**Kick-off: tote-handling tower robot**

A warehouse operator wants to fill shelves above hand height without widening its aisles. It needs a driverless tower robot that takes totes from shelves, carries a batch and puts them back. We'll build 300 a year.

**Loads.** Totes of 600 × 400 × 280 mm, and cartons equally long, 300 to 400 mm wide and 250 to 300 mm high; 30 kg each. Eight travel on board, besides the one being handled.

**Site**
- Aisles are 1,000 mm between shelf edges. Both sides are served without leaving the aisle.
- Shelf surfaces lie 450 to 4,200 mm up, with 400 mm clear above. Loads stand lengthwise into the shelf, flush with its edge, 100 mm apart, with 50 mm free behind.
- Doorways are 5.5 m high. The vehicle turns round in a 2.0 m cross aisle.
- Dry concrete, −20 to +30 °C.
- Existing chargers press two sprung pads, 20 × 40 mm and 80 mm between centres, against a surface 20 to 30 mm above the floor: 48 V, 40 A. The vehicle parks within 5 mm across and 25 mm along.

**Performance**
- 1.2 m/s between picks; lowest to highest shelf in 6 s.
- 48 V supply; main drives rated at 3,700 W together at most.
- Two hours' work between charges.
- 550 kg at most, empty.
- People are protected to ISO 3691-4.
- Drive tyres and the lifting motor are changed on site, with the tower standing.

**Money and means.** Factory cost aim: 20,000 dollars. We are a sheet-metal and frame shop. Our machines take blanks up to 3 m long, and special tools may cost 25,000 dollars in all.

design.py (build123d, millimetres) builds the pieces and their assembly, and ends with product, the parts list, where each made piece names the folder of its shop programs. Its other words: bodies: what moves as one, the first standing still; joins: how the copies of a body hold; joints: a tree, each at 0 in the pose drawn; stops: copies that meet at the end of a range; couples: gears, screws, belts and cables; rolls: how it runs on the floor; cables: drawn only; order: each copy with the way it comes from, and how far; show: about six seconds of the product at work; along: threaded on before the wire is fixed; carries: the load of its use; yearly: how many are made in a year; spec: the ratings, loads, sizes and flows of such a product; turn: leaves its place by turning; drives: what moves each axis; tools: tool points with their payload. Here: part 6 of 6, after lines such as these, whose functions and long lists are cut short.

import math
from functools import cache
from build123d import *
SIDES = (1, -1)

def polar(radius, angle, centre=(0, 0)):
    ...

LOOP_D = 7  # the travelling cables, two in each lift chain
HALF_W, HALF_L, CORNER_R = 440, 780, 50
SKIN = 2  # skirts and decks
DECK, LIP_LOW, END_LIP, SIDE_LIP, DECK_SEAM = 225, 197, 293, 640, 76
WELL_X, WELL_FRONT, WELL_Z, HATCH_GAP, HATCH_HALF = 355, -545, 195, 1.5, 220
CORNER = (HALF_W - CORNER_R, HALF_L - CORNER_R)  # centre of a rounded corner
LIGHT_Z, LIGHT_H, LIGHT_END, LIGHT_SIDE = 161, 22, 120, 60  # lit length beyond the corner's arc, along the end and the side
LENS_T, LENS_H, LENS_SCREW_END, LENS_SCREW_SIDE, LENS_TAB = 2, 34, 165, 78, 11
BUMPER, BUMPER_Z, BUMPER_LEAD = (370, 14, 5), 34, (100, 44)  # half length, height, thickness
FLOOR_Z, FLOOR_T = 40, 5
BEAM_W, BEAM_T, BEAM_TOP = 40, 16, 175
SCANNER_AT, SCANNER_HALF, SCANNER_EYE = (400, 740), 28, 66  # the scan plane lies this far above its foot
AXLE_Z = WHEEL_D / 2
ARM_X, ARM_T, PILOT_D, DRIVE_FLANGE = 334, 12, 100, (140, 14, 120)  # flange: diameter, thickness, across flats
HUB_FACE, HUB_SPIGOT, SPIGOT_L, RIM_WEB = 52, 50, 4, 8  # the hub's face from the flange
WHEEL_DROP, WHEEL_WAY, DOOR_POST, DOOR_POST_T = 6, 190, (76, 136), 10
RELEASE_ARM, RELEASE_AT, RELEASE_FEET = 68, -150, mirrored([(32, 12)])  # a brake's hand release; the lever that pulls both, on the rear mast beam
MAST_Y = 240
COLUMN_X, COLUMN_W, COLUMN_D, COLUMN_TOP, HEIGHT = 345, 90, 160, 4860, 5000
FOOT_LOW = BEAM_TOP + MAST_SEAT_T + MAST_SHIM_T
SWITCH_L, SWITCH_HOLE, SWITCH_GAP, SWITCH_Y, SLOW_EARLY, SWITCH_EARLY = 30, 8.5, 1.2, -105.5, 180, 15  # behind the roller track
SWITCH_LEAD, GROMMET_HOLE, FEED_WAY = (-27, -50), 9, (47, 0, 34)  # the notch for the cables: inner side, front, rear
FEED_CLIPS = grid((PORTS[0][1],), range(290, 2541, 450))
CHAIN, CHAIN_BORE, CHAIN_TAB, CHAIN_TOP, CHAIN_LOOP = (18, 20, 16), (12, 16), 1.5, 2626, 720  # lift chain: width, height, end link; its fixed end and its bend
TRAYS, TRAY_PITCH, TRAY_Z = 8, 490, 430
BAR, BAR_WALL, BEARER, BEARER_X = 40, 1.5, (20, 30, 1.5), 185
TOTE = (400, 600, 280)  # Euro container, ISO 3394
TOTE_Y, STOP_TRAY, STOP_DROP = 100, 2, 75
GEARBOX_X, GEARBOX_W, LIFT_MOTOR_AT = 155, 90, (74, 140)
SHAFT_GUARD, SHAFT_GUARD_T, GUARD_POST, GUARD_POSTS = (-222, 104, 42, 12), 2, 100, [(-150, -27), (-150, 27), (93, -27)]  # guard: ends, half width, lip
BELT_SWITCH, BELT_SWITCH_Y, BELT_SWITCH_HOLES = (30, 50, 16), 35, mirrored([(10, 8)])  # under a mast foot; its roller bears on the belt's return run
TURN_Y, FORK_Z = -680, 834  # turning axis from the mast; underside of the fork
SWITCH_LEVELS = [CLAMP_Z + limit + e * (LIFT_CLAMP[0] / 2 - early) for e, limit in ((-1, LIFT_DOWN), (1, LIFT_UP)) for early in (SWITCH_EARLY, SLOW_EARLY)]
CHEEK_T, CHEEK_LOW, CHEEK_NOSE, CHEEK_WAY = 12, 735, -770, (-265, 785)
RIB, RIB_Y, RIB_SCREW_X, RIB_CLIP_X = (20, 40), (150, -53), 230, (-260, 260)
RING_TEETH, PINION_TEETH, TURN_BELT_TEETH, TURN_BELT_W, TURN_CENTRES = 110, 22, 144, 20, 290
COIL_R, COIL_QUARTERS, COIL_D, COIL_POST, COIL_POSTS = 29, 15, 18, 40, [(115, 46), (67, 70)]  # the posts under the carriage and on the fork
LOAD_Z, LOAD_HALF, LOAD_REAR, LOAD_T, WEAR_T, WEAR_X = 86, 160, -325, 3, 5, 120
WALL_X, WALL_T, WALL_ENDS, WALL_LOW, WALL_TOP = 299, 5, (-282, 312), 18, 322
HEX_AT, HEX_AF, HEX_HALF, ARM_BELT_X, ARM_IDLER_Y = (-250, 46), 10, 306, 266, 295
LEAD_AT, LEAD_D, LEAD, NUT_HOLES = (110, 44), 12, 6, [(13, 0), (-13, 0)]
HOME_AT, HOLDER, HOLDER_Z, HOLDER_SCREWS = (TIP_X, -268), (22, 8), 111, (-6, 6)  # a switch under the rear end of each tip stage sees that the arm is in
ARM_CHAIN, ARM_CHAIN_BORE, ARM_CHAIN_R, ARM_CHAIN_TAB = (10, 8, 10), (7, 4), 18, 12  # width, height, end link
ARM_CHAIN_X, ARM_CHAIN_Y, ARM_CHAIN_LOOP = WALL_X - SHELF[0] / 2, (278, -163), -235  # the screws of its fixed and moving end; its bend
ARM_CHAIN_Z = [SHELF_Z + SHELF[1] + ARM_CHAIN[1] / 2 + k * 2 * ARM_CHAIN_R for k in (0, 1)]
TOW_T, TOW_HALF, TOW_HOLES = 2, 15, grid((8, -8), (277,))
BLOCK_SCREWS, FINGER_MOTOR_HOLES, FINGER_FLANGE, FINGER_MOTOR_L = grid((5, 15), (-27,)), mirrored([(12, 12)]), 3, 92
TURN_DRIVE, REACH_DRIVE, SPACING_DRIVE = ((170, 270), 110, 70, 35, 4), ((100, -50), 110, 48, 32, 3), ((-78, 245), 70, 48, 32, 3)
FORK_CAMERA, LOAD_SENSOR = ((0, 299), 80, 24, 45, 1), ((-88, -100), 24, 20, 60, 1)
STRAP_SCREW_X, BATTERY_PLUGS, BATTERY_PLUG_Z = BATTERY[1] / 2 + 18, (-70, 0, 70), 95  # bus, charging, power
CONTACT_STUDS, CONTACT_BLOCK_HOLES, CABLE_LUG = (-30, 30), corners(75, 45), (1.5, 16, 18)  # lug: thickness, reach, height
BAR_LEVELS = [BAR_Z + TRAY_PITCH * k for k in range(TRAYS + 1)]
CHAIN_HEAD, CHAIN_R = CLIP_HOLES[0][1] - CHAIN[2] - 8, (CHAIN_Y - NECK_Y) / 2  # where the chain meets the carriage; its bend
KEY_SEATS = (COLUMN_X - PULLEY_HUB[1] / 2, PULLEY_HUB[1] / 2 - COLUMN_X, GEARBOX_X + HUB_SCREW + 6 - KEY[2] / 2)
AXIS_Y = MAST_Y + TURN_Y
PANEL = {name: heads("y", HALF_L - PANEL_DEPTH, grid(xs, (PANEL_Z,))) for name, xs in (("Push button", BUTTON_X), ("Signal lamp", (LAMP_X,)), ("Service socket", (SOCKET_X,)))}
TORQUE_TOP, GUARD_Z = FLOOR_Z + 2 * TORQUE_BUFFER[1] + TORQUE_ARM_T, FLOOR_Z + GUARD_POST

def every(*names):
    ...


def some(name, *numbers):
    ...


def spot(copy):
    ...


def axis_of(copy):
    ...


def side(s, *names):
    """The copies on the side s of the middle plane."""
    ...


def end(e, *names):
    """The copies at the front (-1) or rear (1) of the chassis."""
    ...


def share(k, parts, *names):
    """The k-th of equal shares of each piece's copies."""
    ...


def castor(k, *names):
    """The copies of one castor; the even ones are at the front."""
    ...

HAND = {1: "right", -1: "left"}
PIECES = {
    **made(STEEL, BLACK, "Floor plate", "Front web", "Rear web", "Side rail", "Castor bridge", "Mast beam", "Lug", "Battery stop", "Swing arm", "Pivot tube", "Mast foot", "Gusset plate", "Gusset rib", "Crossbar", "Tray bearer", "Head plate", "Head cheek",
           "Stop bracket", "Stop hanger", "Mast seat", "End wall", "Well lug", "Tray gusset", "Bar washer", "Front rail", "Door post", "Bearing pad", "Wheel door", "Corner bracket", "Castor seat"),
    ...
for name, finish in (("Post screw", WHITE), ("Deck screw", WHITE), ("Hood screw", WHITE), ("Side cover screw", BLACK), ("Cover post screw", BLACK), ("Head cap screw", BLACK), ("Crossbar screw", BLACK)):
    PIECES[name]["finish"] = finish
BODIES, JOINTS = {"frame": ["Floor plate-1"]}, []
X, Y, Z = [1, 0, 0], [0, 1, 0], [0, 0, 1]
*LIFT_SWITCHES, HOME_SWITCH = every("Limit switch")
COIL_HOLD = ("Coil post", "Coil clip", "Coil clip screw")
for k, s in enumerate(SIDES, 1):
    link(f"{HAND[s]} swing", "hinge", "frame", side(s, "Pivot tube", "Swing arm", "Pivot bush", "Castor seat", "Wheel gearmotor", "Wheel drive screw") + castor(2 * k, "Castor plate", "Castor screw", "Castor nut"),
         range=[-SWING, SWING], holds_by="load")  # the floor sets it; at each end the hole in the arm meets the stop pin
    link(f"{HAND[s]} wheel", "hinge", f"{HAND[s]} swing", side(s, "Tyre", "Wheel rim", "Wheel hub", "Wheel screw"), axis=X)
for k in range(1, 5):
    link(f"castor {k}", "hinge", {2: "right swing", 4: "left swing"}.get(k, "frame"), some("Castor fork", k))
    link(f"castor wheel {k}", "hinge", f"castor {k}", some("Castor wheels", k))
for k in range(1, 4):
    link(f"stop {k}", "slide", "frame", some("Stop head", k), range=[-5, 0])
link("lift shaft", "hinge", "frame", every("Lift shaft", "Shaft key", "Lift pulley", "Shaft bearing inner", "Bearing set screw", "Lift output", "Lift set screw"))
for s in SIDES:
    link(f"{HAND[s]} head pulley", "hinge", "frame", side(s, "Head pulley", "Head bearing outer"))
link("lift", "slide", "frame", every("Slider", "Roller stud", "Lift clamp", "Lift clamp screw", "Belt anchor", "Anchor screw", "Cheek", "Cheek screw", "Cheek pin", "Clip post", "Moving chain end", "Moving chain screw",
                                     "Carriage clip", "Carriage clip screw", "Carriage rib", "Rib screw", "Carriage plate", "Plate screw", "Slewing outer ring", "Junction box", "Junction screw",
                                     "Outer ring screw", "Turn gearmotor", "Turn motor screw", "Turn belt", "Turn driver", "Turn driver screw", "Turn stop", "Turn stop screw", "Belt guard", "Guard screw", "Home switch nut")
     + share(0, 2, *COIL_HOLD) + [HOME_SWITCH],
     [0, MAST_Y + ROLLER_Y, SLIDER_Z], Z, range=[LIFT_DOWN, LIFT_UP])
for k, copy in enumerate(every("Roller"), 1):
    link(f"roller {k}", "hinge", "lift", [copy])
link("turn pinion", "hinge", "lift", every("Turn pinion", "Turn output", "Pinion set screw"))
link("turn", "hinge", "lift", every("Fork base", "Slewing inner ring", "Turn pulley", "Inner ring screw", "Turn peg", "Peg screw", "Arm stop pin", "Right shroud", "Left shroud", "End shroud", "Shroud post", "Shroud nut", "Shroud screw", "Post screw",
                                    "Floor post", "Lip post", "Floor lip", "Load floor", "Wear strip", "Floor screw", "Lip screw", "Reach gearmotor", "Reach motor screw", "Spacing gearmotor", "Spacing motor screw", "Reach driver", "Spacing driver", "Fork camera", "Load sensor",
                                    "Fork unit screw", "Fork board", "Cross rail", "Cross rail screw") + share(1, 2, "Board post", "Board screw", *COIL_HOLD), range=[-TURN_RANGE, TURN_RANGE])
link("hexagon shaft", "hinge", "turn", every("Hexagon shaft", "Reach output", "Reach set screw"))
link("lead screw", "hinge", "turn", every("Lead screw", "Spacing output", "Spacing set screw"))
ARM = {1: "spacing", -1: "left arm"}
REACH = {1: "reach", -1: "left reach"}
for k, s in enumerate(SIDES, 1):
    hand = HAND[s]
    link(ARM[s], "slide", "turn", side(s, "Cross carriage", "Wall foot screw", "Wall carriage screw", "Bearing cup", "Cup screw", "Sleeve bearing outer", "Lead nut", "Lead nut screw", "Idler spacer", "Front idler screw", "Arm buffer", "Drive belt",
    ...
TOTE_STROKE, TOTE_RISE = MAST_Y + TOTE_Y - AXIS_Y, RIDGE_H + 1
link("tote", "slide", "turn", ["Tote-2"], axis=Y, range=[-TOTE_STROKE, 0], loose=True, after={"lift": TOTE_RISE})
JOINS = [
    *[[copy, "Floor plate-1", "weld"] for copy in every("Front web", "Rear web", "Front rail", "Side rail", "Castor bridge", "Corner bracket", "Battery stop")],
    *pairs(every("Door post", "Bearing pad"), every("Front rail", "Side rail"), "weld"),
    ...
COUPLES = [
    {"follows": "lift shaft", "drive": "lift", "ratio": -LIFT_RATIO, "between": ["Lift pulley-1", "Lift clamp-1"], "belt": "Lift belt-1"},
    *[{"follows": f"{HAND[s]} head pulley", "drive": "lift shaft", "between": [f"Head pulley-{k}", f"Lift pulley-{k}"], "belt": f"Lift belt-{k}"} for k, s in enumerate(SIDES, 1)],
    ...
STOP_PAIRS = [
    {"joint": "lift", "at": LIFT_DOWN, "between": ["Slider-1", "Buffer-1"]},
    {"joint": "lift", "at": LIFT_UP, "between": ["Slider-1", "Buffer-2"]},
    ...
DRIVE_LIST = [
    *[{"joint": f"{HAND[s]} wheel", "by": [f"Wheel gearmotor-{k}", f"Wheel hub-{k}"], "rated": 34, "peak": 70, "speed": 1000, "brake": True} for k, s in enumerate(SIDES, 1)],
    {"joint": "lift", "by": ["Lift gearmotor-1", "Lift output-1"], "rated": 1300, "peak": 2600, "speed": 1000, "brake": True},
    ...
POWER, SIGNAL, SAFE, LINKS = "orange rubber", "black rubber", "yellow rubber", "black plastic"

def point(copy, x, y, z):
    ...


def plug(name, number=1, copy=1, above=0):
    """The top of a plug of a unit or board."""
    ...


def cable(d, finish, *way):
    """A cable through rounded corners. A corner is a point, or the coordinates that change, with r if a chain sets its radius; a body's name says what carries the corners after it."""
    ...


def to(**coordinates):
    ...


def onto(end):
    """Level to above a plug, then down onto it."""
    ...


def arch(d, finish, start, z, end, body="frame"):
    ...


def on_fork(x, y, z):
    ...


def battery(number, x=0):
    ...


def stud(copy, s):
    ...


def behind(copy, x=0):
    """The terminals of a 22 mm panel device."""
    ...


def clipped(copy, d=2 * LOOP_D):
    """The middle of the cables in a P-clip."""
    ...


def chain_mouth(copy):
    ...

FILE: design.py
FEED, FIXED_END, MOVING_END = clipped("Column clip-1"), chain_mouth("Fixed chain end-1"), chain_mouth("Moving chain end-1")  # between a column and its side cover
UNDER_RIBS, UNDER_FLOOR = clipped("Carriage clip-1").Z, FORK_Z + LOAD_Z - WEAR_T - LOAD_T - 8
OVER_DECK = UNDER_RIBS + 25  # ahead of the well, a lead under the carriage stays this high
WEB_WAY, FEED_UP = (280, 115), MAST_Y + sum(FEED_WAY[1:]) / 2


def guarded(d):
    """The height of a cable that is tied down on the shaft guard."""
    return GUARD_Z + SHAFT_GUARD_T + d / 2


def lift_loop(off=0):
    """The bend of a lift chain, or of a cable that lies off its middle."""
    return to(z=CHAIN_LOOP - CHAIN_R + off, r=CHAIN_R - off), to(y=MOVING_END.Y + off, r=CHAIN_R - off), "lift"


def mast_feed(s, lane, beside, aside=0):
    """One of the cables in a lift chain: over the shaft guard, clipped up the column, through the chain, in through the cheek, and forward through a clip under the carriage."""
    off, (cheek_y, cheek_z) = beside * LOOP_D / 2, CHEEK_WAY
    return (to(x=lane, y=-40), to(y=20, z=guarded(LOOP_D)), to(y=WEB_WAY[0] + s * off + 10), to(x=s * 180, z=WEB_WAY[1]), to(x=s * (FEED.X - aside)), to(y=FEED_UP + off - 4, z=FOOT_LOW - 20), to(z=DECK), to(y=FEED.Y + off, z=FEED_CLIPS[0][1] - 20),
            to(z=CHAIN_TOP + 55 + off), to(x=s * (FIXED_END.X - aside), y=FIXED_END.Y - off), *lift_loop(off), to(z=MOVING_END.Z + 85), to(x=s * (COLUMN_X + 5), z=MOVING_END.Z + 140 + off),
            to(y=MAST_Y + cheek_y + 2 * off), to(z=cheek_z + off + 2 * aside), to(x=s * abs(clipped("Carriage clip-1").X) + off), to(y=MAST_Y + cheek_y - 90, z=UNDER_RIBS - aside))


def forward(d, lane):
    """From beside the battery, under both mast beams and over the shaft guard."""
    return to(y=440), to(y=385, z=guarded(d)), to(y=320), to(x=lane, y=270), to(y=40)


def to_safety(number, z):
    return to(y=-60, z=z), *onto(plug("Safety controller", number))


def switch_lead(k):
    """The lowest switch lies under the hood; the others' leads run down inside the column's closed box."""
    x, y = polar(2, 120 * k, (COLUMN_X + SWITCH_LEAD[0], MAST_Y + SWITCH_LEAD[1]))
    down = (to(x=272), to(y=MAST_Y + SWITCH_LEAD[1]), to(x=x), to(y=y, z=SWITCH_LEVELS[k] - 40), to(z=170)) if k else ()
    return cable(3, SAFE, point(LIFT_SWITCHES[k], 0, 0, -SWITCH_L), *down, to(x=224 - 4 * k), to(y=135, z=182), to(y=20), to(x=150 - 5 * k, y=-20), *to_safety(15 + k, 168))


def through_ring(out, up):
    """From the clip under the carriage, round the coil and through the clip on the fork; out and up are a cable's place in the bundle."""
    low, high = (clipped(copy, COIL_D) for copy in every("Coil clip"))
    r, rise = COIL_R + out, (high.Z - low.Z) / (COIL_QUARTERS - 1)
    turns = [to(**dict(zip("xy", polar(r * math.sqrt(2), 135 + 90 * k, (0, AXIS_Y)))), z=low.Z + up + rise * k, r=r) for k in range(COIL_QUARTERS)]
    return (to(x=low.X + 25, y=low.Y + out, z=low.Z + up), *turns[:8], "turn", *turns[8:], to(y=AXIS_Y + 15), to(x=high.X + out, y=high.Y - 18), to(y=high.Y + 26 + 2 * abs(out)))


def arm_switch_lead(s, number):
    """Beside the fingers' cable from the arm to the base, then down through the coil."""
    switch = point(f"Arm switch-{SIDES.index(s) + 1}", 0, 0, -SWITCH_L)
    return cable(3, SAFE, "lift", plug("Junction box", number, above=2), *through_ring(0, s * 7), to(y=AXIS_Y + 145, z=UNDER_FLOOR + 4), to(x=s * 115), to(y=AXIS_Y + 210), to(z=FORK_Z + 12), to(x=s * 284),
                 ARM[s], to(y=AXIS_Y + 249), to(x=s * 260), to(y=AXIS_Y + WALL_ENDS[1] - 6), to(x=s * (WALL_X - 6), y=AXIS_Y + WALL_ENDS[1] - 2), to(z=FORK_Z + 104),
                 to(y=AXIS_Y + HOME_AT[1] + 35), to(y=AXIS_Y + HOME_AT[1], z=FORK_Z + 90), to(x=switch.X), switch)


def arm_chain(s, start, finish):
    """The way of an arm chain: along its shelf, round a bend that keeps pace with the middle stage, and back to the tip's tow."""
    return (on_fork(s * ARM_CHAIN_X, start, ARM_CHAIN_Z[0]), REACH[s], to(y=AXIS_Y + ARM_CHAIN_LOOP - ARM_CHAIN_R, r=ARM_CHAIN_R), to(z=FORK_Z + ARM_CHAIN_Z[1], r=ARM_CHAIN_R), f"{HAND[s]} tip", to(y=AXIS_Y + finish))


def finger_cable(s, number):
    """A flat cable: in a rolling loop on the base to the arm, up its wall, and through the arm chain; drawn round"""
    motor = point(f"Finger motor-{2 * SIDES.index(s) + 2}", 0, 5, -FINGER_MOTOR_L)
    return cable(3, SIGNAL, "turn", plug("Fork board", number), to(z=UNDER_FLOOR + 4), to(x=s * 123, y=AXIS_Y + 218), to(z=FORK_Z + 12), to(x=s * 280), ARM[s], to(y=AXIS_Y + 244), to(x=s * 255),
                 to(y=AXIS_Y + WALL_ENDS[1] - 2), to(x=s * (WALL_X - 2.5), z=FORK_Z + 15), to(z=FORK_Z + ARM_CHAIN_Z[0]), *arm_chain(s, ARM_CHAIN_Y[0] + 10, ARM_CHAIN_Y[1] + 2 * TOW_HALF), to(x=motor.X, z=motor.Z), motor)

# 48 V rail: battery with its isolator and 100 A fuse, 200 A for 10 s -> fuse box -> two contactors in series -> electronic fuses of the fuse box, which the computer resets
#   lift driver, 40 A and 120 A peak on 10 mm2 -> lift motor with its brake; encoder lead; its chopper, 57 A at 57 V -> braking resistor, which takes the braking of lift and wheels while the battery is full or cold
#   two wheel drivers, 20 A and 60 A peak on 4 mm2 -> wheel motors with their brakes; encoder leads
#   mast feed, 24 A on two cores of 6 mm2 in the right chain -> junction box -> turn, reach and spacing drivers; one hybrid lead from each to its motor, encoder and brake; home switch to the turn driver
#   charging contacts, 40 A on 10 mm2 -> the battery's protection board, which keeps them dead off the charger, and blocks charging until the cells are warm
# 24 V rail: converter, 12.5 A, fed before the contactors -> controller, safety controller, stop board, and the logic and brakes of both wheel drivers, 0.8 A each
#   a panel button -> the battery's protection board, which switches the whole robot on and off
#   controller -> antenna, battery bus, floor camera, lamp, service socket, safety controller, CAN to the chassis drivers and the stop board, and Ethernet with PoE through the left chain to the fork camera
#   stop board -> control cable in the left chain: 24 V, the fingers' switched 24 V 3.4 A, CAN and both channels of safe torque off -> junction box -> turn driver and fork board
#   fork board -> four finger motors with encoders, 0.85 A each at stall; load sensor; CAN and safe torque off to the reach and spacing drivers
# The safety controller reads the safe encoders of the lift and wheel drivers. It holds the speed to 1.5 m/s with the fork below 1.5 m, or to 1.2 m/s with the trays leading, and to 0.3 m/s above
#   The wheels brake at 1.5 m/s2 with the fork below 1.5 m, or at 0.9 m/s2 with the trays leading, and at 0.5 m/s2 above; the lift has a ramp of its own, 4 m/s2
# Protective stop: two scanners -> safety controller -> safe stop 2 of the wheel and lift drivers, while the computer halts the fork. The contactors stay closed,
#   and the robot drives on by itself 2 s after the field has cleared. If a watched axis doesn't stand still, this becomes an emergency stop
# Emergency stop: three buttons, two safety edges, the lift's two end switches and its two belt switches, which open when a belt goes slack or breaks -> safety controller
#   The drivers first brake (safe stop 1); then both channels take the torque off every driver and drop the stop board's two force-guided relays, which cut the contactors and the fingers' supply,
#   and the spring brakes close. Only the reset button starts it again, and only if the break contacts of both relays and both contactors have closed
# Arm switches -> coil -> junction box -> a lead of their own in the left chain -> safety controller. Unless both arms are in, it holds the wheels still and the lift to 20 mm/s within 10 of its place,
#   and the computer locks the turn. The computer also checks the reach encoder against them at each return
# The release button, held, lets the lift creep off an end switch, or opens the wheel brakes for pushing, from the 24 V rail and so also in a latched stop.
#   With a flat battery or a dead circuit, the lever under the rear hood opens them by hand; its switch keeps the drives off until it is closed. The stop board also switches the four lights
CABLES = [
    cable(14, POWER, battery(3), to(y=310), to(y=245, z=guarded(14)), to(y=-130), to(x=plug("Fuse box").X, y=-300, z=168), *onto(plug("Fuse box", 1))),
    *[cable(7, POWER, point(f"Cable lug-{k}", 0, -CABLE_LUG[1], CABLE_LUG[2]), to(z=FLOOR_Z + BATTERY_PLUG_Z), to(x=s * 12, y=325), battery(2, s * 12)) for k, s in enumerate(SIDES, 1)],
    arch(8, POWER, plug("Fuse box", 4), 145, stud(1, 1)),
    arch(8, POWER, stud(1, -1), 145, stud(2, -1)),
    arch(8, POWER, stud(2, 1), 145, plug("Fuse box", 7)),
    arch(7, POWER, plug("Fuse box", 5), 176, plug("Converter", 5)),
    arch(12, POWER, plug("Fuse box", 2), 146, plug("Lift driver", 5)),
    arch(9, POWER, plug("Fuse box", 6), 130, plug("Wheel driver", 3)),
    arch(9, POWER, plug("Fuse box", 3), 130, plug("Wheel driver", 3, 2)),
    *[cable(d, finish, point("Lift gearmotor-1", -GEARBOX_W / 2 - 257, LIFT_MOTOR_AT[0] + y, LIFT_MOTOR_AT[1]), to(x=x), to(z=guarded(d)), to(y=40), to(y=-40, z=z), *onto(plug("Lift driver", number)))
      for d, finish, y, x, z, number in ((12, POWER, -18, -187, 174, 3), (6, SIGNAL, 18, -170, 160, 2))],
    cable(6, POWER, plug("Braking resistor"), to(z=140), to(x=-200), *onto(plug("Lift driver", 1))),
    *[cable(d, finish, f"{HAND[s]} swing", Vector(s * (ARM_X - 169), y, AXLE_Z), to(x=s * x), "frame", to(z=z), *onto(plug("Wheel driver", number, k)))
      for k, s in enumerate(SIDES, 1) for d, finish, y, x, z, number in ((8, POWER, -18, 138, 134, 5), (6, SIGNAL, 18, 122, 124, 4))],
    arch(6, SIGNAL, plug("Converter", 1), 125, plug("Controller", 8)),
    arch(5, SIGNAL, plug("Converter", 2), 135, plug("Safety controller", 9)),
    arch(6, SIGNAL, plug("Converter", 3), 145, plug("Stop board", 1)),
    arch(5, SIGNAL, plug("Converter", 4), 186, plug("Wheel driver", 8)),
    arch(5, SIGNAL, plug("Wheel driver", 7), 114, plug("Wheel driver", 7, 2)),
    arch(5, SAFE, plug("Safety controller", 1), 128, plug("Stop board", 2)),
    arch(5, SIGNAL, plug("Safety controller", 2), 138, plug("Controller", 9)),
    arch(5, SAFE, plug("Safety controller", 13), 140, plug("Lift driver", 6)),
    *[arch(5, SAFE, plug("Safety controller", number), 155, plug("Wheel driver", 6, k)) for k, number in ((1, 14), (2, 12))],
    *[arch(5, SAFE, plug("Stop board", k + 2), z, point(f"Contactor-{k}", -16, 0, 55)) for k, z in ((1, 160), (2, 170))],
    arch(5, SIGNAL, plug("Controller", 7), 187, plug("Lift driver", 4)),
    arch(5, SIGNAL, plug("Lift driver", 8), 125, plug("Wheel driver", 2)),
    arch(5, SIGNAL, plug("Wheel driver", 1), 105, plug("Wheel driver", 1, 2)),
    arch(4, SIGNAL, plug("Controller", 10), 120, plug("Stop board", 10)),
    cable(6, SIGNAL, battery(1), to(y=310), to(y=245, z=guarded(6)), to(y=0), *onto(plug("Controller", 5))),
    arch(6, SIGNAL, plug("Floor camera"), 187, plug("Controller", 6)),
    cable(3, SIGNAL, point("Antenna-1", -10.5, 0, 40), to(x=210), *onto(plug("Controller", 4))),
    # Stop buttons, safety edges, scanners, lift switches, lights and the panel
    cable(4, SAFE, behind("Stop button-1"), point("Stop button-1", 0, 0, -47), to(z=165), to(y=-685, z=180), to(x=200), *onto(plug("Safety controller", 8))),
    cable(4, SAFE, behind("Stop button-2"), point("Stop button-2", 0, 0, -47), to(z=165), to(y=640, z=170), to(x=-206), *forward(4, -206), *to_safety(10, 172)),
    cable(4, SAFE, behind("Stop button-3"), to(y=MAST_Y + 280), to(x=-150, y=FEED_UP + 8, z=BAR_LEVELS[STOP_TRAY] - BAR - 15), to(x=-FEED.X - 4), to(z=DECK + 40), to(x=-FEED.X, z=DECK), to(z=WEB_WAY[1] - 10), to(x=-180), to(x=-136, z=guarded(4)), to(y=40), *to_safety(11, 164)),
    cable(3, SAFE, point("Bumper strip-1", BUMPER_LEAD[0], 0, BUMPER_LEAD[1] - BUMPER_Z), to(y=20 - HALF_L), to(z=165), *onto(plug("Safety controller", 4))),
    cable(3, SAFE, point("Bumper strip-2", BUMPER_LEAD[0], 0, BUMPER_LEAD[1] - BUMPER_Z), to(y=HALF_L - 60), to(z=135), to(x=208), *forward(3, 84), *to_safety(7, 182)),
    cable(5, SAFE, point("Scanner-1", -10, -SCANNER_HALF, 45), to(y=-655), to(x=-200), *onto(plug("Safety controller", 3))),
    cable(5, SAFE, point("Scanner-2", -10, -SCANNER_HALF, 45), to(y=655), to(x=215), *forward(5, 58), *to_safety(6, 182)),
    *[switch_lead(k) for k in range(len(LIFT_SWITCHES))],
    *[cable(4, SAFE, point(f"Belt switch-{k}", 0, -BELT_SWITCH[1] / 2, BELT_SWITCH[2] / 2), to(y=MAST_Y + 75), to(x=s * 205), to(y=20), to(x=s * 125, y=-20), *to_safety(number, 176)) for k, s, number in ((1, 1, 20), (2, -1, 19))],
    cable(3, SAFE, point("Release lever-1", -20, -8, 20), to(x=RELEASE_AT - 45), to(y=310, z=184), to(y=20), to(x=-115, y=-20), *to_safety(21, 184)),
    # The Bowden cables of the wheel brakes
    *[cable(5, LINKS, f"{HAND[s]} swing", point(f"Wheel gearmotor-{k}", RELEASE_ARM, 0, -159), to(x=s * 140), "frame", to(x=lane, z=70), to(y=302), to(x=RELEASE_AT + 10 * s), to(z=BEAM_TOP + 20), point("Release lever-1", 10 * s, -18, 20))
      for k, s, lane in ((1, 1, 70), (2, -1, -100))],
    *[cable(3, SIGNAL, Vector(s * (CORNER[0] - LIGHT_END + 10), e * (HALF_L - SKIN - LENS_T - 2), LIGHT_Z), to(y=e * 705), to(y=e * 625, z=180), to(x=s * x), *(forward(3, lane) + (to(y=-60, z=178),) if lane else ()), *onto(plug("Stop board", number)))
      for e, s, x, lane, number in ((-1, -1, 200, None, 5), (-1, 1, 200, None, 6), (1, 1, 222, 80, 7), (1, -1, 218, -218, 8))],
    cable(3, SAFE, behind("Push button-1", 5), to(y=behind("Push button-1").Y - 12), to(x=behind("Push button-2", -5).X), behind("Push button-2", -5)),
    cable(4, SAFE, behind("Push button-1", -5), to(y=HALF_L - 76), to(x=-194), *forward(4, -100), *to_safety(5, 168)),
    cable(4, SIGNAL, behind("Signal lamp-1"), to(y=HALF_L - 70), to(x=-212), *forward(4, -212), *onto(plug("Controller", 1))),
    cable(3, SIGNAL, behind("Push button-3"), to(y=HALF_L - 72), to(x=197, z=125), to(y=335), to(x=-20), to(x=battery(1, 14).X, z=battery(1).Z), battery(1, 14)),
    cable(5, SIGNAL, behind("Service socket-1"), to(y=HALF_L - 72), to(z=125), to(x=-200), *forward(5, -200), *onto(plug("Controller", 2))),
    # The energy chains of the lift and the arms, each with its cables inside; drawn round and without their links
    *[cable(CHAIN[0], LINKS, chain_mouth(f"Fixed chain end-{k}"), *lift_loop(), to(z=MOVING_END.Z)) for k in (1, 2)],
    *[cable(ARM_CHAIN[1], LINKS, ARM[s], *arm_chain(s, *[y - ARM_CHAIN_TAB / 2 - ARM_CHAIN[2] for y in ARM_CHAIN_Y])) for s in SIDES],
    # Up the mast
    *[cable(LOOP_D, POWER, plug("Fuse box", number), to(z=160), *mast_feed(1, lane, beside), to(y=AXIS_Y + RIB_Y[0] - 40), plug("Junction box", number + 2, above=4)) for number, lane, beside in ((8, 42, -1), (9, 50, 1))],
    cable(LOOP_D, SAFE, plug("Stop board", 9), to(z=152), *mast_feed(-1, -126, 1), to(y=AXIS_Y + RIB_Y[0] - 40), to(x=plug("Junction box", 8).X, z=UNDER_RIBS - LOOP_D), plug("Junction box", 8, above=4)),
    cable(4, SAFE, plug("Safety controller", 22), to(z=156), *mast_feed(-1, -108, 0, 4), to(y=AXIS_Y + RIB_Y[0] - 30), to(x=plug("Junction box", 9).X, z=UNDER_RIBS - LOOP_D), plug("Junction box", 9, above=2)),
    cable(LOOP_D, SIGNAL, plug("Controller", 3), to(z=160), *mast_feed(-1, -116, -1), to(y=AXIS_Y + RIB_Y[0] - 55), to(x=165), to(y=AXIS_Y + COIL_R + 3.5, z=clipped("Coil clip-1", COIL_D).Z - 3.5), *through_ring(3.5, -3.5)[1:],
          to(x=36, y=AXIS_Y + 160, z=UNDER_FLOOR), to(y=AXIS_Y + 245), to(y=plug("Fork camera").Y, z=plug("Fork camera", above=4).Z), plug("Fork camera", above=4)),
    # Carriage and fork
    *[cable(d, finish, "lift", plug("Junction box", out, above=4), to(y=AXIS_Y + RIB_Y[0] + 30), plug("Turn driver", number, above=4)) for d, finish, out, number in ((7, POWER, 6, 2), (5, SAFE, 7, 4))],
    cable(7, POWER, "lift", plug("Turn driver", 1, above=3.5), to(y=AXIS_Y + TURN_CENTRES - 70), to(x=-232), to(y=AXIS_Y + TURN_CENTRES), to(x=-205)),
    cable(4, SIGNAL, "lift", point(HOME_SWITCH, 0, 0, -SWITCH_L), to(z=OVER_DECK), to(x=130, y=WELL_FRONT - 5), to(y=AXIS_Y + RIB_Y[1] - RIB[0], z=UNDER_RIBS), to(y=AXIS_Y + RIB_Y[0] + 30), plug("Turn driver", 3, above=2)),
    cable(7, SAFE, "lift", plug("Junction box", 1, above=4), *through_ring(-3.5, -3.5), to(x=plug("Fork board", 1).X, y=AXIS_Y + 150), *onto(plug("Fork board", 1))),
    cable(6, POWER, "lift", plug("Junction box", 2, above=4), *through_ring(-3.5, 3.5), to(x=20, y=AXIS_Y + 140, z=UNDER_FLOOR), to(x=-45, y=AXIS_Y + 170), *onto(plug("Spacing driver", 1))),
    cable(7, POWER, "lift", plug("Junction box", 3, above=4), *through_ring(3.5, 3.5), to(x=REACH_DRIVE[0][0]), *onto(plug("Reach driver", 2))),
    *[arm_switch_lead(s, number) for s, number in zip(SIDES, (4, 5))],
    cable(6, POWER, "turn", plug("Reach driver", 1), to(z=UNDER_FLOOR - 8), to(x=45, y=AXIS_Y - 55), to(x=0, z=FORK_Z + HEX_AT[1] + 8), to(y=AXIS_Y + HEX_AT[0] + 165)),
    cable(5, POWER, "turn", plug("Spacing driver", 2), to(z=UNDER_FLOOR - 11), on_fork(-45, 268, LEAD_AT[1] + 8), to(x=0), to(y=AXIS_Y + LEAD_AT[0] + 135)),
    arch(4, SAFE, plug("Fork board", 3), UNDER_FLOOR - 8, plug("Reach driver", 3), "turn"),
    cable(4, SAFE, "turn", plug("Fork board", 4), to(z=UNDER_FLOOR), to(x=0, y=AXIS_Y + 272), *onto(plug("Spacing driver", 3))),
    cable(4, SIGNAL, "turn", plug("Fork board", 2), to(z=UNDER_FLOOR - 16), to(y=AXIS_Y + 160), to(y=AXIS_Y + 130, z=FORK_Z + 26), to(y=AXIS_Y + 83), to(x=LOAD_SENSOR[0][0]), point("Load sensor-1", 0, LOAD_SENSOR[2] / 2, 44)),
    *[finger_cable(s, number) for s, number in zip(SIDES, (5, 6))],
    *[cable(3, SIGNAL, f"{HAND[s]} tip", *[point(f"Finger motor-{2 * k + n}", 0, -5, -FINGER_MOTOR_L) for n in (2, 1)]) for k, s in enumerate(SIDES)],
]

# ---- Order of assembly
UP, DOWN, FORE, AFT = [0, 0, 1], [0, 0, -1], [0, -1, 0], [0, 1, 0]


def put(copies, way=None, travel=250):
    return [{"put": copies, "from": way, "travel": travel} if way else {"put": copies}]


def fit(copies, travel=45, way=1):
    """Each copy goes in along its own axis."""
    ways = {}
    for copy in copies:
        ways.setdefault(tuple(way * v + 0.0 for v in axis_of(copy)), []).append(copy)
    return [step for axis, alike_copies in ways.items() for step in put(alike_copies, list(axis), travel)]


def singly(copies):
    return [step for copy in copies for step in fit([copy])]


def group(name, *steps):
    return [{"group": name, "steps": [step for some_steps in steps for step in some_steps]}]


def mount(name, way, travel, *steps):
    return group(name, *steps) + put([f"@{name}"], way, travel)


def threaded(copies):
    return [{"put": [copy], "in_place": "threaded"} for copy in copies]


def castor_steps(k):
    return [*put(castor(k, "Castor plate", "Castor fork", "Castor wheels"), DOWN, 160), *fit(castor(k, "Castor screw"), 140), *fit(castor(k, "Castor nut"))]


def wheel_steps(k, s):
    """The wheel goes in last, through its door, as it does when a tyre is changed."""
    out, hand = [s, 0, 0], HAND[s]
    return [
        *mount(f"{hand} drive", UP, 260, put(side(s, "Swing arm")), put(side(s, "Pivot tube"), out), put(side(s, "Castor seat"), DOWN, 40), fit(side(s, "Pivot bush")),
               put(side(s, "Wheel gearmotor", "Wheel hub"), [-s, 0, 0], 90), fit(side(s, "Wheel drive screw")), castor_steps(2 * k)),
        *put(side(s, "Pivot pin"), out), *fit(side(s, "Pivot washer")), *fit(side(s, "Pivot screw")),
        {"put": side(s, "Web tie"), "path": [[72 * s, 0, 0], [0, -20, 0], [0, 0, 200]]}, *fit(side(s, "Tie screw")),
        *group(f"{hand} wheel", put(side(s, "Wheel rim")), put(side(s, "Tyre"), out, 70)), {"put": [f"@{hand} wheel"], "path": [[s * SPIGOT_L, 0, 0], [0, 0, -WHEEL_DROP], [150 * s, 0, 0]]},
        *fit(side(s, "Wheel screw")), *put(side(s, "Wheel door"), out, 40), *fit(side(s, "Door screw")),
    ]


def bearing_steps(s):
    name = f"{HAND[s]} bearing"
    return [*group(name, put(side(s, "Shaft housing", "Shaft bearing inner")), fit(side(s, "Bearing set screw"), 20)), {"put": [f"@{name}"], "path": [[-20 * s, 0, 0], [0, 0, 250]]},
            *fit(side(s, "Housing washer")), *fit(side(s, "Housing screw"))]


def lift_drive_steps():
    """Under the standing mast, as in a repair: pulleys and gearmotor are laid in, the shaft is pushed through them, and the keys slide in along its keyway."""
    return [
        *put(["Torque buffer-1"], UP, 100), *[{"put": [pulley], "path": [[0, 0, -15], [0, 252, 0], [0, 0, 300]]} for pulley in every("Lift pulley")], *put(every("Lift gearmotor", "Lift output"), UP, 300),
        *put(["Lift shaft-1"], X, 900), *[{"put": [key], "path": [[math.copysign(280, x) - x, 0, 0], [0, 200, 0], [0, 0, 300]]} for key, x in zip(every("Shaft key")[::-1], KEY_SEATS[::-1])],
        *[{"put": [screw], "path": [[0, 200, 0], [0, 0, 300]]} for screw in every("Lift set screw")],
        *[{"put": [copy], "path": [[0, 0, 25], [0, 150, 0], [0, 0, 250]]} for copy in ("Torque buffer-2", "Gearbox nut-1")], *fit(every("Gearbox screw"), 70),
        *put(every("Guard post"), UP, 320), {"put": ["Shaft guard-1"], "path": [[0, 0, 48], [0, -40, 0], [0, 0, 250]]}, *fit(every("Shaft guard screw")),
        *put(every("Release lever", "Lock pin"), UP), *fit(every("Release screw"), 160),
    ]


def column_steps(k, s):
    hand = HAND[s]
    switches = [*fit(LIFT_SWITCHES, 60, -1), *fit(every("Switch nut", "Grommet"))] if s > 0 else []
    return group(
        f"{hand} column", put(side(s, "Column")),
        mount(f"{hand} foot", DOWN, 200, put(side(s, "Mast foot")), put(side(s, "Gusset plate"), UP), put(side(s, "Gusset rib"), UP), fit(some("Buffer", 2 * k - 1))),
        fit(side(s, "Foot screw")), fit(side(s, "Gusset screw")), fit(side(s, "Belt switch")), fit(side(s, "Belt switch screw")),
        mount(f"{hand} slider", UP, 4200, put(side(s, "Slider")), *[put([stud, roller], axis_of(stud), 40) for stud, roller in zip(side(s, "Roller stud"), side(s, "Roller"))]),
        switches, mount(f"{hand} head", UP, 80, put(side(s, "Head plate")), put(side(s, "Head cheek"), UP)), fit(side(s, "Head screw")),
        fit(side(s, "Column clip", "Fixed chain end")), fit(side(s, "Column clip screw", "Fixed chain screw")))


def belt_steps(k, s):
    """Both ends of a lift belt come out at the column's head, are clamped there on the anchor, and go down with it to the slider."""
    hand = HAND[s]
    return [
        *mount(f"{hand} anchor", UP, 4300, put(side(s, "Belt anchor")), put(side(s, "Lift clamp"), AFT, 30), fit(side(s, "Lift clamp screw"))), *fit(side(s, "Anchor screw"), 100),
        {"put": some("Buffer", 2 * k), "path": [[0, 0, -15], [0, -80, 0]]},
        *mount(f"{hand} idler", UP, 160, put(side(s, "Head pulley")), *[put([f"Head bearing inner-{n}", f"Head bearing outer-{n}"], axis_of(f"Head bearing inner-{n}"), 30) for n in (2 * k - 1, 2 * k)],
               put(side(s, "Head axle"), [s, 0, 0], 100), fit(side(s, "Axle collar"))),
        *threaded(side(s, "Lift belt")), *fit(side(s, "Jack screw"), 110),
    ]


def crossbar_steps(k, way):
    return mount(f"crossbar {k + 1}", way, 80, put([f"Crossbar-{k + 1}"]), *[put([plate], [s, 0, 0], 90) for s, plate in zip(SIDES, share(k, TRAYS + 1, "Bar washer"))])


def tray_steps(k):
    hanger = put(["Stop hanger-1"], DOWN, 40) + put(["Stop button-3", "Stop head-3"], AFT, 50) + fit(["Panel nut-3"]) if k == STOP_TRAY else []
    return mount(f"tray {k + 1}", AFT, 400, put([f"Tray-{k + 1}"]), put(share(k, TRAYS, "Tray bearer"), DOWN, 60), crossbar_steps(k, DOWN), put(share(k, TRAYS, "Tray gusset"), DOWN, 60), hanger,
                 fit(share(k, TRAYS, "Bearer plug") + (some("Bar nut", k + 1, k + 6) if k < 5 else []), 20))


def bar_steps(low, high):
    """Fastens and plugs the crossbars between two heights."""
    screws, plugs = ([copy for copy in every(name) if low < spot(copy)[2] < high] for name in ("Crossbar screw", "Bar plug"))
    return [*fit(screws, 60), *fit(plugs, 20)]


def finger_steps(n):
    behind_block = [-v for v in axis_of(f"Finger block-{n}")]
    return mount(f"finger {n}", UP, 60, put([f"Finger block-{n}"]), fit([f"Finger bush-{2 * n - 1}"], 20, -1), fit([f"Finger bush-{2 * n}"]), put([f"Finger-{n}"], UP, 50), put([f"Finger pivot-{n}"], behind_block, 30),
                 put([f"Finger motor-{n}", f"Finger shaft-{n}"], behind_block, 40), fit(share(n - 1, 4, "Finger motor screw")))


def arm_steps(k, s):
    """Both lead nuts are wound on to the same depth first, and both drive belts are clamped with the arms drawn in: so the arms run in step."""
    hand, out, inward = HAND[s], [s, 0, 0], [-s, 0, 0]
    fingers = [step for n in (2 * k - 1, 2 * k) for step in finger_steps(n)]
    return [
        *group(f"{hand} arm", put(side(s, "Middle stage")), put([f"Arm rail-{k}"], out, 30), put([f"Arm rail-{k + 2}"], inward, 30), fit(side(s, "Outer rail screw", "Inner rail screw")),
               put(some("Arm carriage", 2 * k - 1, 2 * k), AFT, 200), put(some("Arm carriage", 2 * k + 3, 2 * k + 4), FORE, 200),
               *[put([f"Arm idler-{n}", f"Idler core-{n}"], UP, 30) for n in (2 * k + 1, 2 * k + 2)], fit(side(s, "Reeving idler screw")),
               mount(f"{hand} dog", out, 80, put(side(s, "Drive dog")), put([f"Belt clamp-{k}"], DOWN, 30), fit(side(s, "Dog clamp screw"))), fit(side(s, "Dog screw")),
               mount(f"{hand} tip", inward, 80, put(side(s, "Tip stage")), put([f"Clamp packing-{k + 2}"], out, 30), put([f"Belt clamp-{k + 4}"], out, 30), fit(side(s, "Tip clamp screw")),
                     put(side(s, "Guide strip"), inward, 30), fit(side(s, "Guide screw")), fingers, fit(side(s, "Block screw")),
                     put(side(s, "Chain tow"), out, 60), fit(side(s, "Tow screw"), 20), fit([f"Arm chain end-{k + 2}"], 12), fit([f"Arm chain screw-{k + 2}"], 12)),
               fit(side(s, "Tip carriage washer")), fit(side(s, "Tip carriage screw")),
               mount(f"{hand} wall", out, 120, put([f"{hand.title()} arm wall-1"]), put(side(s, "Cross carriage"), DOWN, 30), fit(side(s, "Wall foot screw")),
                     mount(f"{hand} cup", inward, 60, put(side(s, "Bearing cup")), put(side(s, "Sleeve bearing inner", "Sleeve bearing outer"), out, 30), put(side(s, "Drive sleeve"), out, 60), put(side(s, "Arm pulley"), inward, 50)),
                     put(side(s, "Chain shelf", "Switch holder", "Idler spacer", "Arm buffer", "Case post") + [f"Clamp packing-{k}"], inward, 30), put([f"Belt clamp-{k + 2}"], inward, 30), put([f"Arm idler-{k}", f"Idler core-{k}"], inward, 30),
                     fit(side(s, "Cup screw", "Shelf screw", "Holder screw", "Wall clamp screw", "Front idler screw", "Arm buffer screw"), 60),
                     fit([f"Arm chain end-{k}"]), fit([f"Arm chain screw-{k}"])),
               fit(side(s, "Wall carriage screw")), fit(side(s, "Arm switch"), 32, -1), fit(side(s, "Arm switch nut"), 20), threaded(side(s, "Drive belt", "Reeving belt"))),
        {"put": side(s, "Lead nut"), "from": out, "travel": 5 * LEAD, "lead": s * LEAD, "at": spot("Lead screw-1")},
        *put([f"@{hand} arm"], out, 150), *fit(side(s, "Lead nut screw", "Pulley set screw"), 20), {"put": [f"{hand.title()} belt case-1"], "path": [[-60 * s, 0, 0], [0, 0, 350]]}, *fit(side(s, "Case screw"), 20),
    ]


def skirt_steps(e, name):
    lights = [step for s in SIDES for lens, strip in zip(*[[c for c in end(e, piece) if c in side(s, piece)] for piece in ("Light lens", "LED strip")])
              for step in mount(lens.lower(), [-s, -e, 0], 40, put([lens]), put([strip], [-s, -e, 0], 30))]
    panel = mount("panel", FORE, 60, put(["Control panel-1"]), fit(every("Panel clinch nut"), 12), fit(every(*PANEL)), fit(some("Panel nut", *range(4, 9)))) + fit(every("Panel screw")) if e > 0 else []
    return mount(name.lower(), [0, e, 0], 260, put(every(name)), lights, fit(end(e, "Lens screw")), fit(end(e, "Lens nut"), 12), put(end(e, "Bumper strip"), [0, e, 0], 30), panel)


ORDER = [
    *put(["Floor plate-1"]), *put(every("Front web", "Rear web"), UP), *put(every("Castor bridge", "Corner bracket", "Battery stop"), UP), *put(every("Front rail", "Side rail"), UP), *put(every("Door post", "Bearing pad"), UP),
    *put(every("Mast beam"), UP), *put(every("Lug", "Well lug", "Mast seat"), UP),
    *[step for e in SIDES for step in put(end(e, "End wall"), UP, 80)],
    *[step for k, s in enumerate(SIDES, 1) for step in castor_steps(2 * k - 1) + wheel_steps(k, s) + bearing_steps(s)],
    *put(every("Mast dowel"), UP), *put(every("Mast shim"), UP),
    *mount("contacts", DOWN, 60, put(["Contact block-1"]), fit(every("Contact sleeve")), put(every("Charging contact"), DOWN, 30), fit(every("Contact stud")), fit(every("Cable lug")), fit(every("Contact washer")), fit(every("Contact nut", "Lug nut"))),
    *fit(every("Contact block screw")),
    *put(every("Plate spacer", "Braking resistor", "Camera post", "Stop bracket", "Antenna"), UP), *put(every("Electronics plate", "Floor camera"), UP), *fit(every("Bay screw", "Stop bracket screw")),
    *put(every("Controller", "Converter", "Safety controller", "Lift driver", "Wheel driver", "Fuse box", "Contactor"), UP), *fit(every("Unit screw") + share(0, 2, "Board post")), *put(["Stop board-1"], UP), *fit(share(0, 2, "Board screw")),
    *[step for k in (1, 2) for step in put([f"Stop button-{k}", f"Stop head-{k}"], axis_of(f"Stop button-{k}"), 60) + fit([f"Panel nut-{k}"], 32)],
    *[step for k in (0, 1) for step in mount(f"scanner {k + 1}", UP, 150, put(share(k, 2, "Scanner plate")), put(share(k, 2, "Scanner"), UP, 30), fit(share(k, 2, "Scanner screw")))], *fit(every("Scanner plate screw")),
    *mount("mast", UP, 150, column_steps(1, 1), put(["@right column"]), column_steps(2, -1), put(["@left column"], [-1, 0, 0], 100), put(["Head beam-1"], UP), fit(every("Head beam screw")), fit(every("Head beam nut"), 14),
           *[tray_steps(k) for k in range(1, TRAYS)], crossbar_steps(TRAYS, AFT), bar_steps(TRAY_Z, HEIGHT)),
    *[{"put": [copy], "path": [[0, 0, 60], [0, 600 * (1 if spot(copy)[1] > MAST_Y else -1), 0]]} for copy in every("Mast screw")],
    *lift_drive_steps(), *[step for k, s in enumerate(SIDES, 1) for step in belt_steps(k, s)], *put(every("Head cap"), UP), *fit(every("Head cap screw")),
    *put(["Battery-1"], UP), *[step for k in (1, 2) for step in mount(f"strap {k}", UP, 250, put([f"Battery strap-{k}"]), put([f"Strap pad-{k}"], DOWN, 200))], *fit(every("Strap screw"), 300),
    *mount("carriage", FORE, 120, put(["Cheek-1"]), put(every("Carriage rib"), [-1, 0, 0], 30), put(["Cheek-2"], [-1, 0, 0], 30), fit(every("Rib screw")), put(["Carriage plate-1"], UP, 300), fit(every("Plate screw")),
           put(every("Slewing outer ring", "Slewing inner ring"), UP, 60), fit(every("Outer ring screw", "Turn stop") + [HOME_SWITCH], 60), fit(every("Turn stop screw", "Home switch nut")),
           fit(every("Carriage clip")), fit(every("Carriage clip screw")), singly(share(0, 2, *COIL_HOLD)), put(every("Turn gearmotor", "Turn output"), DOWN, 80), put(every("Turn driver", "Junction box"), DOWN, 60),
           fit(every("Turn motor screw", "Turn driver screw", "Junction screw")), put(["Turn pinion-1"], UP, 50), fit(["Pinion set screw-1"], 30),
           put(["Turn pulley-1"], UP, 60), threaded(["Turn belt-1"]), put(["Belt guard-1"], UP, 60), fit(every("Guard screw"))),
    *fit(every("Cheek pin")), *fit(every("Cheek screw", "Clip post")), *fit(every("Moving chain end")), *fit(every("Moving chain screw")),
    *mount("fork", UP, 40, put(["Fork base-1"]), put(["Turn peg-1"], DOWN, 40), fit(["Peg screw-1"]), put(every("Cross rail", "Reach driver", "Spacing driver", "Fork camera", "Load sensor"), UP, 80),
           fit(every("Cross rail screw", "Fork unit screw", "Floor post", "Lip post") + share(1, 2, "Board post")), put(some("Arm stop pin", 2, 4), UP, 40),
           put(["Fork board-1"], UP, 60), fit(share(1, 2, "Board screw")), put(every("Reach gearmotor", "Reach output"), UP, 100), put(every("Spacing gearmotor", "Spacing output"), UP, 100),
           fit(every("Reach motor screw", "Spacing motor screw")), put(every("Hexagon shaft", "Lead screw"), X, 650), fit(every("Reach set screw", "Spacing set screw")), *[arm_steps(k, s) for k, s in enumerate(SIDES, 1)],
           put(some("Arm stop pin", 1, 3), DOWN, 40),
           mount("end shroud", FORE, 80, put(["End shroud-1"]), fit(some("Shroud nut", 11, 12)), put(every("Shroud post"), AFT, 60), fit(share(1, 2, "Post screw"))),
           *[mount(f"{HAND[s]} shroud", [s, 0, 0], 80, put([f"{HAND[s].title()} shroud-1"]), fit(some("Shroud nut", *range(5 * k + 1, 5 * k + 6)))) for k, s in enumerate(SIDES)],
           fit(every("Shroud screw") + share(0, 2, "Post screw"))),
    *fit(every("Inner ring screw")), *singly(share(1, 2, *COIL_HOLD)), *put(every("Floor lip"), UP, 300), {"put": ["Load floor-1"], "path": [[0, 0, 20], [0, 30, 0], [0, 0, 400]]}, *[{"put": [strip], "path": [[0, 0, 20], [0, 30, 0], [0, 0, 400]]} for strip in every("Wear strip")], *fit(every("Floor screw", "Lip screw")),
    *[step for s in SIDES for step in mount(f"{HAND[s]} slot wall", [s, 0, 0], 100, put([f"{HAND[s].title()} slot wall-1"]), fit(side(s, "Slot wall nut"), 12))], *fit(every("Slot wall screw")),
    *skirt_steps(-1, "Front skirt"), *skirt_steps(1, "Rear skirt"), *[step for s in SIDES for step in put(side(s, "Side skirt"), [s, 0, 0], 40)], *fit(every("Skirt screw")),
    *mount("hatch", UP, 100, put(["Hatch-1"]), fit(every("Hatch nut", "Hatch pull"))), *put(every("Well plate"), UP, 100), *put(["Front deck-1"], UP, 100),
    *group("rear deck", put(["Rear deck-1"]), fit(every("Deck nut")), put(every("Handle"), UP, 40), put(every("Handle backing"), DOWN, 40), fit(every("Handle screw"))),
    {"put": ["@rear deck"], "path": [[0, 0, 30], [0, 750, 0]]}, *singly(every("Deck screw", "Deck plug")),
    *group("hood", put(["Hood-1"]), fit(every("Hood nut"))), {"put": ["@hood"], "path": [[0, 0, 35], [0, -1200, 0]]}, {"put": ["Rear hood-1"], "path": [[0, 0, 5], [0, 650, 0]]},
    *singly(every("Hood screw")[:6]), *tray_steps(0), *bar_steps(0, TRAY_Z), *put(every("Foot cover"), UP, 200), *fit(every("Hood screw")[6:]),
    *fit(every("Cover spacer")), *[step for s in SIDES for step in put([f"{HAND[s].title()} side cover-1"], [s, 0, 0], 80)], *fit(every("Side cover screw", "Cover post screw")),
    *[{"put": [tote], "path": [[0, 0, 40], [0, 700, 0]]} for tote in every("Tote")],
]

product = {
    "name": "Tote-handling tower robot",
    "yearly": 300,
    "pieces": PIECES,
    "bodies": BODIES,
    "joins": JOINS,
    "joints": JOINTS,
    "couples": COUPLES,
    "stops": STOP_PAIRS,
    "drives": DRIVE_LIST,
    "rolls": {"along": FORE, "wheels": [["right wheel", "Tyre-1"], ["left wheel", "Tyre-2"], *[[f"castor wheel {k}", f"Castor wheels-{k}"] for k in range(1, 5)]]},
    "tools": [{"on": "Load floor-1", "at": [0, AXIS_Y, FORK_Z + LOAD_Z + TOTE[2] / 2], "payload_kg": 30}],
    "carries": [{"on": every("Tray"), "newtons": 300 * TRAYS}, {"on": every("Wear strip"), "newtons": 300}],
    "cables": CABLES,
    "order": ORDER,
    "show": [
        {"move": {"spacing": 20}, "seconds": 0.3},
        {"move": {"reach": TOTE_STROKE / 2}, "seconds": 1},
        {"move": {"spacing": 34, "lift": TOTE_RISE, "right finger": 90, "left finger": 90}, "seconds": 0.3},
        {"move": {"reach": 0, "tote": -TOTE_STROKE}, "seconds": 1},
        {"move": {"roll": 900, "turn": 90}, "seconds": 1.2},
        {"move": {"lift": 3 * TRAY_PITCH + TOTE_RISE, "turn": 0}, "seconds": 1.5},
        {"move": {"reach": TOTE_STROKE / 2, "tote": 0}, "seconds": 1},
        {"move": {"spacing": 20, "lift": 3 * TRAY_PITCH, "right finger": 0, "left finger": 0}, "seconds": 0.3},
        {"move": {"reach": 0}, "seconds": 1},
    ],
    "spec": {"size": [2 * HALF_W, 2 * HALF_L, HEIGHT], "grams": 438300, "volts": 48, "watts": 3700},
}
